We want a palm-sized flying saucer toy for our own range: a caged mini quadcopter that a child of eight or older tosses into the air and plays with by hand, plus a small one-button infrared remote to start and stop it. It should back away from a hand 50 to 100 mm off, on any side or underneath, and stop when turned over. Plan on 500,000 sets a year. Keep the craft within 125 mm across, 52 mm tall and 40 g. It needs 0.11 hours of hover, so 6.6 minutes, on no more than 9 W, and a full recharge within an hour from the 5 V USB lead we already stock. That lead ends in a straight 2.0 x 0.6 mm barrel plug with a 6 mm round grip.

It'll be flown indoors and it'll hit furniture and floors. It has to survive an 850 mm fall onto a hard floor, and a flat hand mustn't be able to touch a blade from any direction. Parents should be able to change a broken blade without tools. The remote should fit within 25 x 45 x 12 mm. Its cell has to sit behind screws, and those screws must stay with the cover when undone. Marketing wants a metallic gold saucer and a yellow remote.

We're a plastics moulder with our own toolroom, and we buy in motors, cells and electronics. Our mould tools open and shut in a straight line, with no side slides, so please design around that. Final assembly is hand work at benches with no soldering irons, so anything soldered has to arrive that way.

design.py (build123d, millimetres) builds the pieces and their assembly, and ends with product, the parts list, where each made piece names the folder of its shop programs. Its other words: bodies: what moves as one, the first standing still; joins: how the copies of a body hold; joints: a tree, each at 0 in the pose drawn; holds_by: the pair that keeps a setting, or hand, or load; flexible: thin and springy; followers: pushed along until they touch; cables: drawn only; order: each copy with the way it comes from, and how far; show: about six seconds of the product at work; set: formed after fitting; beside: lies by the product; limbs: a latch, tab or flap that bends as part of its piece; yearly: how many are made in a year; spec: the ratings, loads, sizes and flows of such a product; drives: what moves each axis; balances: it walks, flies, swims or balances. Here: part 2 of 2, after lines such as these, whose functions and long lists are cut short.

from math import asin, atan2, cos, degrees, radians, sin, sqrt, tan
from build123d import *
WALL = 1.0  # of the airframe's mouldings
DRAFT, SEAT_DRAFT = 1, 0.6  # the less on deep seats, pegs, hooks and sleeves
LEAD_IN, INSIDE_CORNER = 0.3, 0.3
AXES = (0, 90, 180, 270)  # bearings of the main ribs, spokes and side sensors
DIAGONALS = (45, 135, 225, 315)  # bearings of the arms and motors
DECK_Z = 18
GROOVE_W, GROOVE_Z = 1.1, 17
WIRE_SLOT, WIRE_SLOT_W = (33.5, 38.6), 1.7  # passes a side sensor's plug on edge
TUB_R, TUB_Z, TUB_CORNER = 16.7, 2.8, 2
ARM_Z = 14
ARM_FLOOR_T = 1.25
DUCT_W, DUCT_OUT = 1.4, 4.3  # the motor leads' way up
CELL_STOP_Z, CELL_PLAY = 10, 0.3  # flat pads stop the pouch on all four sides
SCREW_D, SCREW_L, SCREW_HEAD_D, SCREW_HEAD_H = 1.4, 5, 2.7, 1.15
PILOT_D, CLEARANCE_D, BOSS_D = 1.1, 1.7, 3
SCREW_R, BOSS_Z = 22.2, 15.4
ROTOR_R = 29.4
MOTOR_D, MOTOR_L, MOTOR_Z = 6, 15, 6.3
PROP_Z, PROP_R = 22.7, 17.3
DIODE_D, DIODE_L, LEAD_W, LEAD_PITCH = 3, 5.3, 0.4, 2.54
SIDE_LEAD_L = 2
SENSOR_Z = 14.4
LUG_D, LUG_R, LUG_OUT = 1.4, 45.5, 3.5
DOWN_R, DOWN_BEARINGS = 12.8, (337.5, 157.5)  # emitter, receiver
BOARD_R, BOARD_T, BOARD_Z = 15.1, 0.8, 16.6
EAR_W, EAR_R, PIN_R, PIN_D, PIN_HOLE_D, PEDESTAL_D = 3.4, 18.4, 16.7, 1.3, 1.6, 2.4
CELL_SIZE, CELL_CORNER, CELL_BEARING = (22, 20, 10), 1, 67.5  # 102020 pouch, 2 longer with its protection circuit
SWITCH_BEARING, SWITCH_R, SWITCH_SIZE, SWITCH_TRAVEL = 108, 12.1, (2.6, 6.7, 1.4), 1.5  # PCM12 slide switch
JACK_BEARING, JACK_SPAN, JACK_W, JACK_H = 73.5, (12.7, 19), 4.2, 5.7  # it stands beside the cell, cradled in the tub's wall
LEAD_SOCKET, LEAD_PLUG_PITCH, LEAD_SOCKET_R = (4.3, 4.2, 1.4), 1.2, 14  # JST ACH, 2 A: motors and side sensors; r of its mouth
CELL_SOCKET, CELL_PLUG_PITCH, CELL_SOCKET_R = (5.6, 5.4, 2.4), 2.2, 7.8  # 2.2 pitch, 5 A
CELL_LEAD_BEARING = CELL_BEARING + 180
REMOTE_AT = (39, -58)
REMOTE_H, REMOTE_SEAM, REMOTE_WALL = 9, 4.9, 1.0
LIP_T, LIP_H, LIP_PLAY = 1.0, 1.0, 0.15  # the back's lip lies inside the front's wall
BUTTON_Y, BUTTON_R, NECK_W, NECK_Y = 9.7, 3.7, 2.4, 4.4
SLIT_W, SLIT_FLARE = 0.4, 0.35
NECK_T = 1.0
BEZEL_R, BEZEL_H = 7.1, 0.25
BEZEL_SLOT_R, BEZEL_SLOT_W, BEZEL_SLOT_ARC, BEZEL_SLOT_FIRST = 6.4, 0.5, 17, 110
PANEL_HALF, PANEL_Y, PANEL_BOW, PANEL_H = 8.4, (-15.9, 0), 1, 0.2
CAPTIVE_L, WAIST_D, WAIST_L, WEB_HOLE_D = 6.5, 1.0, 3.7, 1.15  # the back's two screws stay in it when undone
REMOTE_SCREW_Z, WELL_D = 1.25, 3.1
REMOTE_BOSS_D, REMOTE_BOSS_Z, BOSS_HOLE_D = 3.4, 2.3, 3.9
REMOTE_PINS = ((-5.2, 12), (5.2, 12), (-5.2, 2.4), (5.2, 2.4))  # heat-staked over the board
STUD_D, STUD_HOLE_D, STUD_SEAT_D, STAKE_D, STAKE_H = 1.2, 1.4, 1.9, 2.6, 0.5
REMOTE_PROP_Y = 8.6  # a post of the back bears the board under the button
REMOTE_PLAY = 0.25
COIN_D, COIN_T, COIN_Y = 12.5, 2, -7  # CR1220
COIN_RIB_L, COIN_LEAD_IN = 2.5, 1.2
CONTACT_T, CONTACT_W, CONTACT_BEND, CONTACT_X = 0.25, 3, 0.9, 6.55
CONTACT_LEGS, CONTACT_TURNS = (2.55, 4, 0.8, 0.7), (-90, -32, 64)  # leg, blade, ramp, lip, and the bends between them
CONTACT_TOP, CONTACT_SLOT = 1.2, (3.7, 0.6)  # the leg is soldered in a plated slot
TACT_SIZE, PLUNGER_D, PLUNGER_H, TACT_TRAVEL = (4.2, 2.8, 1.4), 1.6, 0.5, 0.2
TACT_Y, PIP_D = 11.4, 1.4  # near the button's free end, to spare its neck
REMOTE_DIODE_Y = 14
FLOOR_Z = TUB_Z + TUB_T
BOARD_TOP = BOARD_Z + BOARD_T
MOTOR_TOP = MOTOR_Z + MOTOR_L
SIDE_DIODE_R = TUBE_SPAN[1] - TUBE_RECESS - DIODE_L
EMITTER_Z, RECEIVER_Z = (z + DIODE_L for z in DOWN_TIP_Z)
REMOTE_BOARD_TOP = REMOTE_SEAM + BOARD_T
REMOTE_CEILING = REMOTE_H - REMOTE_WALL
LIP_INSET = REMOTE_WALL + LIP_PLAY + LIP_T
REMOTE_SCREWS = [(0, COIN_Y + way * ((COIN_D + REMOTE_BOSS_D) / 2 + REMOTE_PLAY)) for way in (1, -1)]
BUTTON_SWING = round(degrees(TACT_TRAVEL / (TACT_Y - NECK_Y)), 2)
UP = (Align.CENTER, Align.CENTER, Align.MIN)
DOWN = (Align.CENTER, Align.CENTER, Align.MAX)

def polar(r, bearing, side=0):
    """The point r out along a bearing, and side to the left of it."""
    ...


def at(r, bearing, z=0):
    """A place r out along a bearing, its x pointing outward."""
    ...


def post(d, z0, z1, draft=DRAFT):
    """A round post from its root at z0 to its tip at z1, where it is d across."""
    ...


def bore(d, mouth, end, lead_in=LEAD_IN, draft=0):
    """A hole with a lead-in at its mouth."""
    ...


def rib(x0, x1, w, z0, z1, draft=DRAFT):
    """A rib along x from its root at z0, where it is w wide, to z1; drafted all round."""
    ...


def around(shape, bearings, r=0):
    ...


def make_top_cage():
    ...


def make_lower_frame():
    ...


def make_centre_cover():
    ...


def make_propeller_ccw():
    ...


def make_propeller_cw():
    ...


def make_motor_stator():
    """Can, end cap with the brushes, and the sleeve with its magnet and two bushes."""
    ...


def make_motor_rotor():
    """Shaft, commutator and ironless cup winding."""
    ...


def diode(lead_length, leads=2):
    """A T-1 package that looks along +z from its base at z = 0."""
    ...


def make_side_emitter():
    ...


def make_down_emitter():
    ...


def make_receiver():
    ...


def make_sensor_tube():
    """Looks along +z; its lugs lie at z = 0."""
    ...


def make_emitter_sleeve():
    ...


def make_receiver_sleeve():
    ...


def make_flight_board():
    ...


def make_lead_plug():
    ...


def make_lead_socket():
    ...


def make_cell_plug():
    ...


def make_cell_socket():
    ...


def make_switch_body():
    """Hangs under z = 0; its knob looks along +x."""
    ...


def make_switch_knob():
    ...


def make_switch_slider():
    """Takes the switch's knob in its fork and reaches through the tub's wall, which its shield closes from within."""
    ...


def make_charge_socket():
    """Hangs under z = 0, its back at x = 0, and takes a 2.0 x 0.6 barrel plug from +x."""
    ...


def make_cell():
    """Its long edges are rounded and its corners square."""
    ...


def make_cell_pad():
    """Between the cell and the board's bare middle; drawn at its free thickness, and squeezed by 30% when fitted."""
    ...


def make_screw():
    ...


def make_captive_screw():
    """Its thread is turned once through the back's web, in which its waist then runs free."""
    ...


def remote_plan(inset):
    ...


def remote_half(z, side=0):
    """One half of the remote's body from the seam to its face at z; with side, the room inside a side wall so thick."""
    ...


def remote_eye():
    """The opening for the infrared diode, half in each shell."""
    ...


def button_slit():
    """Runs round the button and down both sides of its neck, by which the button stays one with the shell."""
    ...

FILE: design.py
def neck_relief():
    """Thins the button's neck from within, so that it bends."""
    return Pos(0, BUTTON_Y) * at(0, 270) * rib(BUTTON_R - 1.5, BUTTON_Y - NECK_Y + 0.3, NECK_W + 2 * SLIT_W, REMOTE_CEILING, REMOTE_H + BEZEL_H - NECK_T, 30)


def remote_front(staked):
    """staked: with its four studs melted down over the board, or else as moulded."""
    ceiling, seat = REMOTE_CEILING, REMOTE_BOARD_TOP
    thread_z = REMOTE_SCREW_Z + WAIST_L
    with BuildPart() as front:
        add(remote_half(REMOTE_H))
        # bezel round the button, and the raised panel
        with BuildSketch(Plane.XY.offset(REMOTE_H)):
            with Locations((0, BUTTON_Y)):
                Circle(BEZEL_R)
        extrude(amount=BEZEL_H, taper=30)
        with BuildSketch(Plane.XY.offset(REMOTE_H)):
            with BuildLine():
                low = ThreePointArc((-PANEL_HALF, PANEL_Y[0]), (0, PANEL_Y[0] - PANEL_BOW), (PANEL_HALF, PANEL_Y[0]))
                high = ThreePointArc((-PANEL_HALF, PANEL_Y[1]), (0, PANEL_Y[1] + PANEL_BOW), (PANEL_HALF, PANEL_Y[1]))
                Line(low @ 0, high @ 0)
                Line(low @ 1, high @ 1)
            make_face()
        extrude(amount=PANEL_H, dir=(0, 0, 1))
        add([remote_half(REMOTE_H, REMOTE_WALL), remote_eye()], mode=Mode.SUBTRACT)
        # the button, with a pip that lies on the switch; three slots in the bezel
        add([button_slit(), neck_relief()], mode=Mode.SUBTRACT)
        add(Pos(0, TACT_Y) * post(PIP_D, ceiling, seat + TACT_SIZE[2] + PLUNGER_H, 10))
        with BuildSketch(Plane.XY.offset(ceiling)):
            with Locations((0, BUTTON_Y)):
                for k in range(3):
                    start = BEZEL_SLOT_FIRST + 120 * k - BEZEL_SLOT_ARC / 2
                    SlotArc(Edge.make_circle(BEZEL_SLOT_R, start_angle=start, end_angle=start + BEZEL_SLOT_ARC), BEZEL_SLOT_W)
        extrude(amount=2 * REMOTE_WALL, dir=(0, 0, 1), mode=Mode.SUBTRACT)
        # screw bosses, whose wide mouths take the thread of an undone screw
        with Locations(*REMOTE_SCREWS):
            add(post(REMOTE_BOSS_D, ceiling, REMOTE_BOSS_Z, SEAT_DRAFT))
            add(bore(CLEARANCE_D, REMOTE_BOSS_Z, thread_z + 0.2, draft=SEAT_DRAFT), mode=Mode.SUBTRACT)
            add(post(PILOT_D, thread_z, ceiling + 0.3, 0), mode=Mode.SUBTRACT)
        with Locations(*REMOTE_PINS):
            add(post(STUD_SEAT_D, ceiling, seat))
            add(post(STUD_D, seat, REMOTE_SEAM, 0))
            add(post(STAKE_D, REMOTE_SEAM, REMOTE_SEAM - STAKE_H, 0) if staked else post(STUD_D, REMOTE_SEAM, REMOTE_SEAM - STAKE_H * (STAKE_D / STUD_D) ** 2, 0))
    return front.part


def make_remote_front():
    return remote_front(staked=True)


def make_remote_back():
    """The cell's cover: it comes off with its two screws, and all else stays in the front."""
    seat, top = COIN_D / 2 + REMOTE_PLAY, REMOTE_SEAM - 0.3
    outside, inside = remote_plan(LIP_INSET - LIP_T), remote_plan(LIP_INSET)
    with BuildPart() as lip:
        extrude(Pos(0, 0, REMOTE_SEAM) * outside, amount=LIP_H, dir=(0, 0, 1))
        chamfer(lip.faces().sort_by(Axis.Z)[-1].edges(), LEAD_IN)
        extrude(Pos(0, 0, REMOTE_SEAM) * inside, amount=LIP_H, dir=(0, 0, 1), mode=Mode.SUBTRACT)
        add(at(0, 90) * rib(REMOTE_DIODE_Y, 2 * REMOTE_DIODE_Y, DIODE_D + 1.4, REMOTE_SEAM + LIP_H, REMOTE_SEAM, 3), mode=Mode.SUBTRACT)
    with BuildPart() as coin_rib:
        add(rib(seat, seat + COIN_RIB_L, WALL + 0.1, REMOTE_WALL, top))
        chamfer(coin_rib.faces().sort_by(Axis.Z)[-1].edges().sort_by(Axis.X)[0], COIN_LEAD_IN)
    with BuildPart() as back:
        add(remote_half(0))
        add(remote_half(0, LIP_INSET), mode=Mode.SUBTRACT)
        add(lip.part)
        add(remote_eye(), mode=Mode.SUBTRACT)
        with Locations(*REMOTE_SCREWS):
            add(post(WELL_D + 2 * WALL, REMOTE_WALL, REMOTE_BOSS_Z))
            add(post(WELL_D, 0, REMOTE_SCREW_Z), mode=Mode.SUBTRACT)
            add(post(WEB_HOLE_D, 0, REMOTE_SEAM, 0), mode=Mode.SUBTRACT)
        add(Pos(0, REMOTE_PROP_Y) * post(STUD_D + 0.4, REMOTE_WALL, REMOTE_SEAM - 0.1))
        # four ramped ribs centre the coin cell
        with Locations((0, COIN_Y)):
            add(around(coin_rib.part, DIAGONALS))
    return back.part


def remote_board_outline():
    plan = remote_plan(LIP_INSET + REMOTE_PLAY)
    with BuildSketch() as outline:
        add(plan)
        with Locations((0, REMOTE_DIODE_Y - 0.2)):
            RectangleRounded(DIODE_D + 1, 10, 0.5, align=(Align.CENTER, Align.MIN), mode=Mode.SUBTRACT)
        with Locations((0, REMOTE_SCREWS[1][1] + BOSS_HOLE_D / 2)):
            Rectangle(30, 10, align=(Align.CENTER, Align.MAX), mode=Mode.SUBTRACT)
    return outline.sketch


def make_remote_board():
    outline = remote_board_outline()
    with BuildPart() as board:
        extrude(outline, amount=BOARD_T, dir=(0, 0, 1))
        with Locations(*REMOTE_PINS):
            Hole(STUD_HOLE_D / 2)
        with Locations(REMOTE_SCREWS[0]):
            Hole(BOSS_HOLE_D / 2)
        with BuildSketch():
            with Locations((CONTACT_X, COIN_Y)):
                SlotOverall(*CONTACT_SLOT, rotation=90)
        extrude(amount=BOARD_T, mode=Mode.SUBTRACT)
    return board.part


def make_cell_contact():
    """An L-shaped leaf: its leg passes the board, whose underside is z = 0; its blade runs toward -x under the coin cell."""
    t, r = CONTACT_T, CONTACT_BEND + CONTACT_T / 2
    with BuildPart() as contact:
        with BuildSketch(Plane.XZ):
            with BuildLine():
                last = Line((0, CONTACT_TOP), (0, CONTACT_TOP - CONTACT_LEGS[0]))
                for turn, length in zip(CONTACT_TURNS, CONTACT_LEGS[1:]):
                    bend = JernArc(last @ 1, last % 1, r, turn)
                    last = Line(bend @ 1, bend @ 1 + (bend % 1) * length)
            trace(line_width=t)
        extrude(amount=CONTACT_W / 2, both=True)
    return contact.part


def make_coin_cell():
    with BuildPart() as cell:
        Cylinder(COIN_D / 2, COIN_T, align=DOWN)
        chamfer(cell.edges().filter_by(GeomType.CIRCLE), 0.3)
    return cell.part


def make_button_switch():
    with BuildPart() as body:
        Box(*TACT_SIZE, align=UP)
        add(post(PLUNGER_D + 0.1, TACT_SIZE[2] - 0.6 - TACT_TRAVEL, TACT_SIZE[2], 0), mode=Mode.SUBTRACT)
    return body.part


def make_button_plunger():
    with BuildPart() as plunger:
        add(post(PLUNGER_D, TACT_SIZE[2] - 0.6, TACT_SIZE[2] + PLUNGER_H, 0))
    return plunger.part


def make_remote_emitter():
    return diode(SIDE_LEAD_L)


# ---------------------------------------------------------------- leads

LEAD_D, CELL_LEAD_D = 0.5, 1.0  # thin-walled: 30 AWG to motors and sensors, 24 AWG from the cell


def lead(d, colour, bearing, hand, way):
    """A wire along a bearing; way lists (radius, side, z) and the heading there, and hand mirrors it."""
    through = [["frame", [*polar(r, bearing, hand * side), z], [*polar(out, bearing, hand * across), up]] for (r, side, z), (out, across, up) in way]
    return {"d": d, "finish": f"{colour} plastic", "through": through}


DUCT_R = ROTOR_R - DUCT_OUT + 0.4
ARM_FLOOR = ARM_Z + ARM_FLOOR_T + 0.3
LEAD_Z, CELL_LEAD_Z = BOARD_TOP + 0.8, BOARD_TOP + 1.7
CELL_RISE_R, CELL_BEND = 14.5, 3.2
IN, RISE = (-1, 0, 0), (0, 0, 1)
PLUGGED = ((LEAD_SOCKET_R, LEAD_PLUG_PITCH / 2, LEAD_Z), IN)
MOTOR_WAY = (
    ((ROTOR_R - 0.8, 0.3, MOTOR_Z), (-1, 0, -0.9)),
    ((DUCT_R + 1.7, 0.3, MOTOR_Z - 0.5), IN),
    ((DUCT_R, 0.3, MOTOR_Z + 1.2), RISE),
    ((DUCT_R, 0.3, ARM_FLOOR), RISE),
    ((DUCT_R - 1.3, 1.3, DECK_Z - 0.8), (-1, 0.7, 0.2)),
    ((SCREW_R, 1.95, DECK_Z - 0.6), IN),
    ((PIN_R + 2.4, 2.3, LEAD_Z), (-1, 0, 0.2)),
    ((PIN_R - 0.2, 1.5, LEAD_Z + 0.3), (-1, -0.55, 0)),
    PLUGGED,
)
SENSOR_WAY = (
    ((SIDE_DIODE_R - SIDE_LEAD_L, LEAD_PITCH / 2, SENSOR_Z), (-1, -0.2, 0)),
    ((WIRE_SLOT[1] - 1, 0.28, SENSOR_Z + 0.8), (-1, 0, 0.6)),
    ((WIRE_SLOT[0] + 0.2, 0.28, GROOVE_Z + 0.35), IN),
    ((TUB_R + 3, 0.28, GROOVE_Z + 0.35), IN),
    ((TUB_R - 0.5, 0.28, LEAD_Z + 0.1), (-1, 0, 0.1)),
    PLUGGED,
)
CELL_WAY = (
    ((CELL_SIZE[0] / 2, CELL_PLUG_PITCH / 2, CELL_STOP_Z + 1), (1, 0, 0)),
    ((CELL_RISE_R, CELL_PLUG_PITCH / 2, CELL_STOP_Z + 4.5), RISE),
    ((CELL_RISE_R, CELL_PLUG_PITCH / 2, CELL_LEAD_Z - CELL_BEND), RISE),
    ((CELL_RISE_R - CELL_BEND, CELL_PLUG_PITCH / 2, CELL_LEAD_Z), IN),
    ((CELL_SOCKET_R, CELL_PLUG_PITCH / 2, CELL_LEAD_Z), IN),
)


if __name__ == "__main__":
    outward, downward = Rot(0, 90, 0), Rot(0, 180, 0)
    remote = Pos(*REMOTE_AT)
    stator, rotor, screw = make_motor_stator(), make_motor_rotor(), make_screw()
    ccw, cw = make_propeller_ccw(), make_propeller_cw()
    tube, emitter = make_sensor_tube(), make_side_emitter()
    switch = at(SWITCH_R, SWITCH_BEARING, BOARD_Z)
    lead_socket, lead_plug, captive = make_lead_socket(), make_lead_plug(), make_captive_screw()
    lead_places, cell_place = [at(LEAD_SOCKET_R, b, BOARD_TOP) for b in DIAGONALS + AXES], at(CELL_SOCKET_R, CELL_LEAD_BEARING, BOARD_TOP)
    assembly = Compound(children=[
        Location() * make_lower_frame(),  # Lower frame-1
        Location() * make_centre_cover(),  # Centre cover-1
        Location() * make_top_cage(),  # Top cage-1
        *[at(ROTOR_R, b, MOTOR_Z) * stator for b in DIAGONALS],  # Motor stator
        *[at(ROTOR_R, b, MOTOR_Z) * rotor for b in DIAGONALS],  # Motor rotor
        *[at(ROTOR_R, b, PROP_Z) * Rot(0, 0, 90) * ccw for b in DIAGONALS[::2]],  # Propeller CCW
        *[at(ROTOR_R, b, PROP_Z) * Rot(0, 0, 90) * cw for b in DIAGONALS[1::2]],  # Propeller CW
        *[at(SCREW_R, b, ARM_Z) * downward * screw for b in DIAGONALS],  # Screw
        *[at(LUG_R, b, SENSOR_Z) * outward * tube for b in AXES],  # Sensor tube
        *[at(SIDE_DIODE_R, b, SENSOR_Z) * outward * emitter for b in AXES],  # Side emitter
        at(DOWN_R, DOWN_BEARINGS[0], TUB_Z) * make_emitter_sleeve(),  # Emitter sleeve-1
        at(DOWN_R, DOWN_BEARINGS[1], TUB_Z) * make_receiver_sleeve(),  # Receiver sleeve-1
        at(DOWN_R, DOWN_BEARINGS[0], EMITTER_Z) * downward * make_down_emitter(),  # Down emitter-1
        at(DOWN_R, DOWN_BEARINGS[1], RECEIVER_Z) * downward * make_receiver(),  # IR receiver-1
        Pos(0, 0, BOARD_Z) * make_flight_board(),  # Flight board-1
        switch * make_switch_body(),  # Power switch-1
        switch * Pos(0, -SWITCH_TRAVEL / 2) * make_switch_knob(),  # Power switch knob-1
        at(0, SWITCH_BEARING) * Pos(0, -SWITCH_TRAVEL / 2) * make_switch_slider(),  # Switch slider-1
        at(JACK_SPAN[0], JACK_BEARING, BOARD_Z) * make_charge_socket(),  # Charge socket-1
        *[place * lead_socket for place in lead_places],  # Lead socket
        *[place * lead_plug for place in lead_places],  # Lead plug
        cell_place * make_cell_socket(),  # Battery socket-1
        cell_place * make_cell_plug(),  # Battery plug-1
        at(0, CELL_BEARING, FLOOR_Z) * make_cell(),  # Battery-1
        at(0, CELL_BEARING, FLOOR_Z + CELL_SIZE[2]) * make_cell_pad(),  # Battery pad-1
        remote * make_remote_back(),  # Remote back-1
        remote * make_remote_front(),  # Remote front-1
        remote * Pos(0, 0, REMOTE_SEAM) * make_remote_board(),  # Remote board-1
        remote * Pos(CONTACT_X, COIN_Y, REMOTE_SEAM) * make_cell_contact(),  # Cell contact-1
        remote * Pos(0, COIN_Y, REMOTE_SEAM) * make_coin_cell(),  # Coin cell-1
        remote * Pos(0, TACT_Y, REMOTE_BOARD_TOP) * make_button_switch(),  # Button switch-1
        remote * Pos(0, TACT_Y, REMOTE_BOARD_TOP) * make_button_plunger(),  # Button switch plunger-1
        remote * Pos(0, REMOTE_DIODE_Y, REMOTE_SEAM - LEAD_W / 2) * Rot(-90, 0, 0) * Rot(0, 0, 90) * make_remote_emitter(),  # Remote emitter-1
        *[remote * Pos(x, y, REMOTE_SCREW_Z) * downward * captive for x, y in REMOTE_SCREWS],  # Captive screw
    ])

GOLD, YELLOW, DARK = "#ecd06e paint", "#f3d622 plastic", "#343a48 plastic"
MOTOR = {"bought": "coreless brushed DC motor 615, 6 x 15 mm, 3.7 V 0.75 A 45000 rpm, 1 ohm, with suppression varistor", "material": "steel", "finish": "nickel"}
EMITTER = {"bought": "infrared LED 3 mm flangeless, 940 nm, 20 mA, 0.03 W", "material": "epoxy", "finish": "#4a5266 plastic", "grams": 0.08}
SLIDE_SWITCH = {"bought": "slide switch SPDT PCM12, 6.7 x 2.6 x 1.4 mm, 0.3 A", "material": "PA6"}
TACT_SWITCH = {"bought": "tactile switch 4.2 x 2.8 mm, 50 mA 1.6 N", "material": "PA6"}
ROTORS = ("rear right", "rear left", "front left", "front right")
PROPELLERS = ("Propeller CCW-1", "Propeller CW-1", "Propeller CCW-2", "Propeller CW-2")
FOUR, EIGHT = range(1, 5), range(1, 9)
CAPTIVE_SCREWS = ["Captive screw-1", "Captive screw-2"]
ABOVE, BELOW = [0, 0, 1], [0, 0, -1]


def spin(*turns):
    """Turns of the four rotors, each in its own direction."""
    return {f"{name} rotor": 360 * n for name, n in zip(ROTORS, turns)}


product = {
    "name": "Caged hand-sensing mini UFO quadcopter toy with infrared remote",
    "yearly": 500000,
    "pieces": {
        "Lower frame": {"folder": "lower_frame", "material": "ABS", "finish": GOLD},
        "Centre cover": {"folder": "centre_cover", "material": "ABS", "finish": GOLD},
        "Top cage": {"folder": "top_cage", "material": "ABS", "finish": GOLD},
        "Propeller CCW": {"folder": "propeller_ccw", "material": "PP", "finish": DARK},
        "Propeller CW": {"folder": "propeller_cw", "material": "PP", "finish": DARK},
        "Sensor tube": {"folder": "sensor_tube", "material": "ABS", "finish": DARK},
        "Emitter sleeve": {"folder": "emitter_sleeve", "material": "PP", "finish": DARK},
        "Receiver sleeve": {"folder": "receiver_sleeve", "material": "PP", "finish": DARK},
        "Switch slider": {"folder": "switch_slider", "material": "ABS", "finish": DARK},
        "Flight board": {"folder": "flight_board", "material": "FR4", "finish": "green plastic"},
        "Battery pad": {"folder": "battery_pad", "material": "foam", "finish": "black foam"},
        "Remote front": {"folder": "remote_front", "material": "ABS", "finish": YELLOW, "set": True},
        "Remote back": {"folder": "remote_back", "material": "ABS", "finish": YELLOW},
        "Remote board": {"folder": "remote_board", "material": "FR4", "finish": "green plastic"},
        "Cell contact": {"folder": "cell_contact", "material": "phosphor bronze", "finish": "nickel", "flexible": True},
        "Motor stator": {**MOTOR, "grams": 1.4},
        "Motor rotor": {**MOTOR, "grams": 0.3},
        "Side emitter": EMITTER,
        "Down emitter": EMITTER,
        "Remote emitter": {**EMITTER, "bought": "infrared LED 3 mm flangeless, 940 nm, 100 mA at most, 0.03 W as pulsed"},
        "IR receiver": {"bought": "infrared receiver 38 kHz, 3 mm round package, 3 V", "material": "epoxy", "finish": "black plastic", "grams": 0.1},
        "Power switch": {**SLIDE_SWITCH, "finish": "nickel", "grams": 0.08},
        "Power switch knob": {**SLIDE_SWITCH, "finish": "black plastic", "grams": 0.02},
        "Charge socket": {"bought": "DC barrel socket 2.0 x 0.6 mm, 1 A", "material": "PA6", "finish": "black plastic", "grams": 0.2},
        "Lead socket": {"bought": "connector socket JST ACH BM02B, 2 poles, 1.2 mm pitch, 2 A", "material": "PA6", "finish": "white plastic", "grams": 0.02},
        "Lead plug": {"bought": "connector plug JST ACHR-02V, 2 poles, 2 A, crimped on its leads", "material": "PA6", "finish": "black plastic", "grams": 0.02},
        "Battery socket": {"bought": "connector socket, top-mating, 2 poles, 2.2 mm pitch, 5 A", "material": "PA6", "finish": "white plastic", "grams": 0.07},
        "Battery plug": {"bought": "connector plug, top-mating, 2 poles, 2.2 mm pitch, 5 A, crimped on its leads", "material": "PA6", "finish": "black plastic", "grams": 0.07},
        "Battery": {"bought": "LiPo battery 102020, 3.7 V 0.3 Ah 20C, with protection circuit", "material": "aluminium", "finish": "aluminium", "grams": 7},
        "Coin cell": {"bought": "lithium coin cell CR1220, 3 V", "material": "stainless steel", "finish": "stainless steel", "grams": 0.8},
        "Button switch": {**TACT_SWITCH, "finish": "nickel", "grams": 0.04},
        "Button switch plunger": {**TACT_SWITCH, "finish": "black plastic", "grams": 0.01},
        "Screw": {"bought": "TAPPING 1.4x5"},
        "Captive screw": {"bought": "captive thread-forming pan-head screw 1.4 x 6.5, waisted, cross recess", "material": "steel", "finish": "zinc steel", "grams": 0.09,
                          "threads": [{"male": True, "d": SCREW_D, "pitch": -0.45, "from": [0, 0, -WAIST_L], "to": [0, 0, -CAPTIVE_L]}]},
    },
    "bodies": {
        "frame": ["Lower frame-1"],
        **{f"{name} propeller": [f"Motor rotor-{k}", prop] for k, name, prop in zip(FOUR, ROTORS, PROPELLERS)},
        "switch knob": ["Power switch knob-1", "Switch slider-1"],
        "plunger": ["Button switch plunger-1"],
    },
    "joins": [
        ["Top cage-1", "Lower frame-1", "snap"],
        *[[f"Motor stator-{k}", "Lower frame-1", "press"] for k in FOUR],  # between the socket's ledge and the cover's collar
        *[[prop, f"Motor rotor-{k}", "press"] for k, prop in zip(FOUR, PROPELLERS)],
        *[[f"Sensor tube-{k}", "Lower frame-1", "snap"] for k in FOUR],
        *[[f"Side emitter-{k}", f"Sensor tube-{k}", "press"] for k in FOUR],  # between the tube's eye and the frame's stop
        ["Switch slider-1", "Power switch knob-1", "press"],  # a fork that grips two flanks; the tub's wall shuts it in
        *[[part, "Flight board-1", "solder"] for part in ("Down emitter-1", "IR receiver-1", "Power switch-1", "Charge socket-1", "Battery socket-1")],
        *[[f"Lead socket-{k}", "Flight board-1", "solder"] for k in EIGHT],
        *[[f"Lead plug-{k}", f"Lead socket-{k}", "press"] for k in EIGHT],
        ["Battery plug-1", "Battery socket-1", "press"],
        ["Battery pad-1", "Battery-1", "glue"],  # self-adhesive
        ["Remote front-1", "Remote board-1", "stake"],
        *[[part, "Remote board-1", "solder"] for part in ("Cell contact-1", "Button switch-1", "Remote emitter-1")],
    ],
    "joints": [
        *[{"name": f"{name} rotor", "type": "hinge", "on": "frame", "moves": f"{name} propeller", "at": [*polar(ROTOR_R, b), MOTOR_TOP], "axis": axis} for name, b, axis in zip(ROTORS, DIAGONALS, (ABOVE, BELOW) * 2)],
        # A detent inside the slide switch keeps it on or off
        {"name": "power switch", "type": "slide", "on": "frame", "moves": "switch knob", "at": [*polar(SWITCH_R, SWITCH_BEARING), BOARD_Z - SWITCH_SIZE[2] / 2], "axis": [*polar(0, SWITCH_BEARING, 1), 0], "range": [0, SWITCH_TRAVEL], "holds_by": ["Power switch knob-1", "Power switch-1"]},
        {"name": "button switch", "type": "slide", "on": "frame", "moves": "plunger", "at": [REMOTE_AT[0], REMOTE_AT[1] + TACT_Y, REMOTE_BOARD_TOP + TACT_SIZE[2]], "axis": BELOW, "range": [0, TACT_TRAVEL]},
    ],
    "limbs": [{"name": "button", "of": "Remote front-1", "box": [[-BUTTON_R - 0.1, NECK_Y + 0.1, REMOTE_CEILING - 0.6], [BUTTON_R + 0.1, BUTTON_Y + BUTTON_R + 0.1, REMOTE_H + 1]],
               "at": [REMOTE_AT[0], REMOTE_AT[1] + NECK_Y, REMOTE_H + BEZEL_H - NECK_T / 2], "axis": [-1, 0, 0], "range": [0, BUTTON_SWING]}],
    # The switch's dome keeps its plunger against the button's pip
    "followers": [{"joint": "button switch", "between": ["Button switch plunger-1", "button"], "toward": -1}],
    # The winding gives 0.62 mN m an ampere, less 0.08 A for its friction. The cage takes a fifth of the lift.
    # Hover: 30,000 rpm, 0.4 mN m and 0.75 A. Full throttle: 38,500 rpm and 1.2 A, which lift 1.5 to 1.6 times the weight.
    "drives": [{"joint": f"{name} rotor", "by": [f"Motor stator-{k}", f"Motor rotor-{k}"], "rated": 0.0004, "peak": 0.00065, "speed": 270000} for k, name in zip(FOUR, ROTORS)],
    "balances": True,  # it flies
    "beside": [*[f"Remote {part}-1" for part in ("back", "front", "board", "emitter")], "Cell contact-1", "Coin cell-1", "Button switch-1", "Button switch plunger-1", *CAPTIVE_SCREWS],
    # Rails
    #   CELL 3.7 V, 2.35 A in hover and 5 A at full throttle, which the firmware limits to 2 s in any 10: the pouch cell (6 A), on two 24 AWG leads and a 5 A plug to J1
    #   CHARGE 5 V, 0.45 A: any USB lead with a 2.0 x 0.6 plug, through socket J2 and blocking diode D10 to charger U6, which ends at 4.2 V and lights the red LED until then
    #   VBAT 3.7 V, 5 A: CELL through MOSFET Q5, whose gate the power switch works; feeds the motors, the regulator and the green and blue LEDs
    #   +3V0 3.0 V, 0.1 A: regulator U3; feeds controller U1, motion sensor U2 (gyroscope and accelerometer in one) and receiver U4
    #   remote 3 V, 18 mA while it sends: the coin cell, through the cell contact; a capacitor and a MOSFET give its diode pulses of 55 mA
    # Loads and inputs
    #   motors 1 to 4, 0.75 A each in hover and 1.2 A at most: VBAT, resettable fuses F1 to F4, which trip on a stalled motor's 3.4 A, and MOSFETs Q1 to Q4 (5.7 A);
    #     a lead pair each through duct and arm to the 2 A plugs M1 to M4
    #   side emitters 1 to 4, 15 mA each: a controller pin and resistor, a lead pair each along the spoke to the plugs D5 to D8
    #   down emitter, 15 mA, and the receiver, which serves all five emitters and the remote: on their own legs in the board
    #   stop: the power switch cuts motors and logic; the controller stops the motors on the remote's code, on a blow or upside down
    "cables": [
        *[lead(LEAD_D, colour, b, hand, MOTOR_WAY) for b, colours in zip(DIAGONALS, (("white", "black"), ("red", "blue")) * 2) for colour, hand in zip(colours, (-1, 1))],
        *[lead(LEAD_D, colour, b, hand, SENSOR_WAY) for b in AXES for colour, hand in (("red", 1), ("black", -1))],
        *[lead(CELL_LEAD_D, colour, CELL_LEAD_BEARING, hand, CELL_WAY) for colour, hand in (("red", -1), ("black", 1))],
    ],
    # Cell, motors and side emitters come with their leads and plugs, which hang outside the tub until the board is in
    "order": [
        {"put": ["Lower frame-1"]},
        {"put": ["Battery-1"], "from": ABOVE, "travel": 30},
        {"put": ["Battery pad-1"], "from": ABOVE, "travel": 20},
        *[{"put": [f"Motor stator-{k}", f"Motor rotor-{k}"], "from": ABOVE, "travel": 25} for k in FOUR],
        *[step for k, b in zip(FOUR, AXES) for step in (
            {"group": f"side sensor {k}", "steps": [{"put": [f"Sensor tube-{k}"]}, {"put": [f"Side emitter-{k}"], "from": [*polar(-1, b), 0], "travel": 10}]},
            {"put": [f"@side sensor {k}"], "from": BELOW, "travel": 20},
        )],
        {"group": "board", "steps": [
            {"put": ["Flight board-1"]},
            {"put": [*[f"Lead socket-{k}" for k in EIGHT], "Battery socket-1"], "from": ABOVE, "travel": 10},
            {"put": ["Power switch-1", "Power switch knob-1"], "from": BELOW, "travel": 10},
            {"put": ["Charge socket-1"], "from": BELOW, "travel": 10},
            {"put": ["Emitter sleeve-1", "Receiver sleeve-1"], "from": BELOW, "travel": 10},
            {"put": ["Down emitter-1", "IR receiver-1"], "from": BELOW, "travel": 18},
            {"put": ["Switch slider-1"], "from": [*polar(1, SWITCH_BEARING), 0], "travel": 8},
        ]},
        {"put": ["@board"], "from": ABOVE, "travel": 30},
        {"put": [f"Lead plug-{k}" for k in EIGHT], "from": ABOVE, "travel": 6},
        {"put": ["Battery plug-1"], "from": ABOVE, "travel": 6},
        {"put": ["Centre cover-1"], "from": ABOVE, "travel": 20},
        {"put": [f"Screw-{k}" for k in FOUR], "from": BELOW, "travel": 20},
        {"put": list(PROPELLERS), "from": ABOVE, "travel": 12},
        {"put": ["Top cage-1"], "from": ABOVE, "travel": 15},
        {"group": "remote", "steps": [
            {"put": ["Remote board-1"]},
            {"put": ["Button switch-1", "Button switch plunger-1"], "from": ABOVE, "travel": 8},
            {"put": ["Remote emitter-1", "Cell contact-1"], "from": BELOW, "travel": 8},
            {"put": ["Remote front-1"], "from": ABOVE, "travel": 10},
            {"put": ["Coin cell-1"], "from": [-1, 0, 0], "travel": 18},
            {"put": ["Remote back-1"], "from": BELOW, "travel": 10},
            {"put": CAPTIVE_SCREWS, "from": BELOW, "travel": 10},
        ]},
        {"put": ["@remote"], "from": [0, -1, 0], "travel": 20},
    ],
    "show": [
        {"move": {"power switch": SWITCH_TRAVEL}, "seconds": 0.4},
        {"light": True, "move": {"button": BUTTON_SWING}, "seconds": 0.4},
        {"move": {"button": 0, **spin(1, 1, 1, 1)}, "seconds": 0.8},
        {"move": spin(6, 6, 6, 6), "seconds": 1.6, "steady": True},
        {"move": spin(9, 9, 12, 12), "seconds": 1.4, "steady": True},
        {"move": spin(15, 12, 18, 15), "seconds": 1.4, "steady": True},
    ],
    "spec": {
        "grams": 34,
        "volts": 3.7,
        "watts": 9,
        "run_hours": 0.11,
        "drop_mm": 850,
    },
}
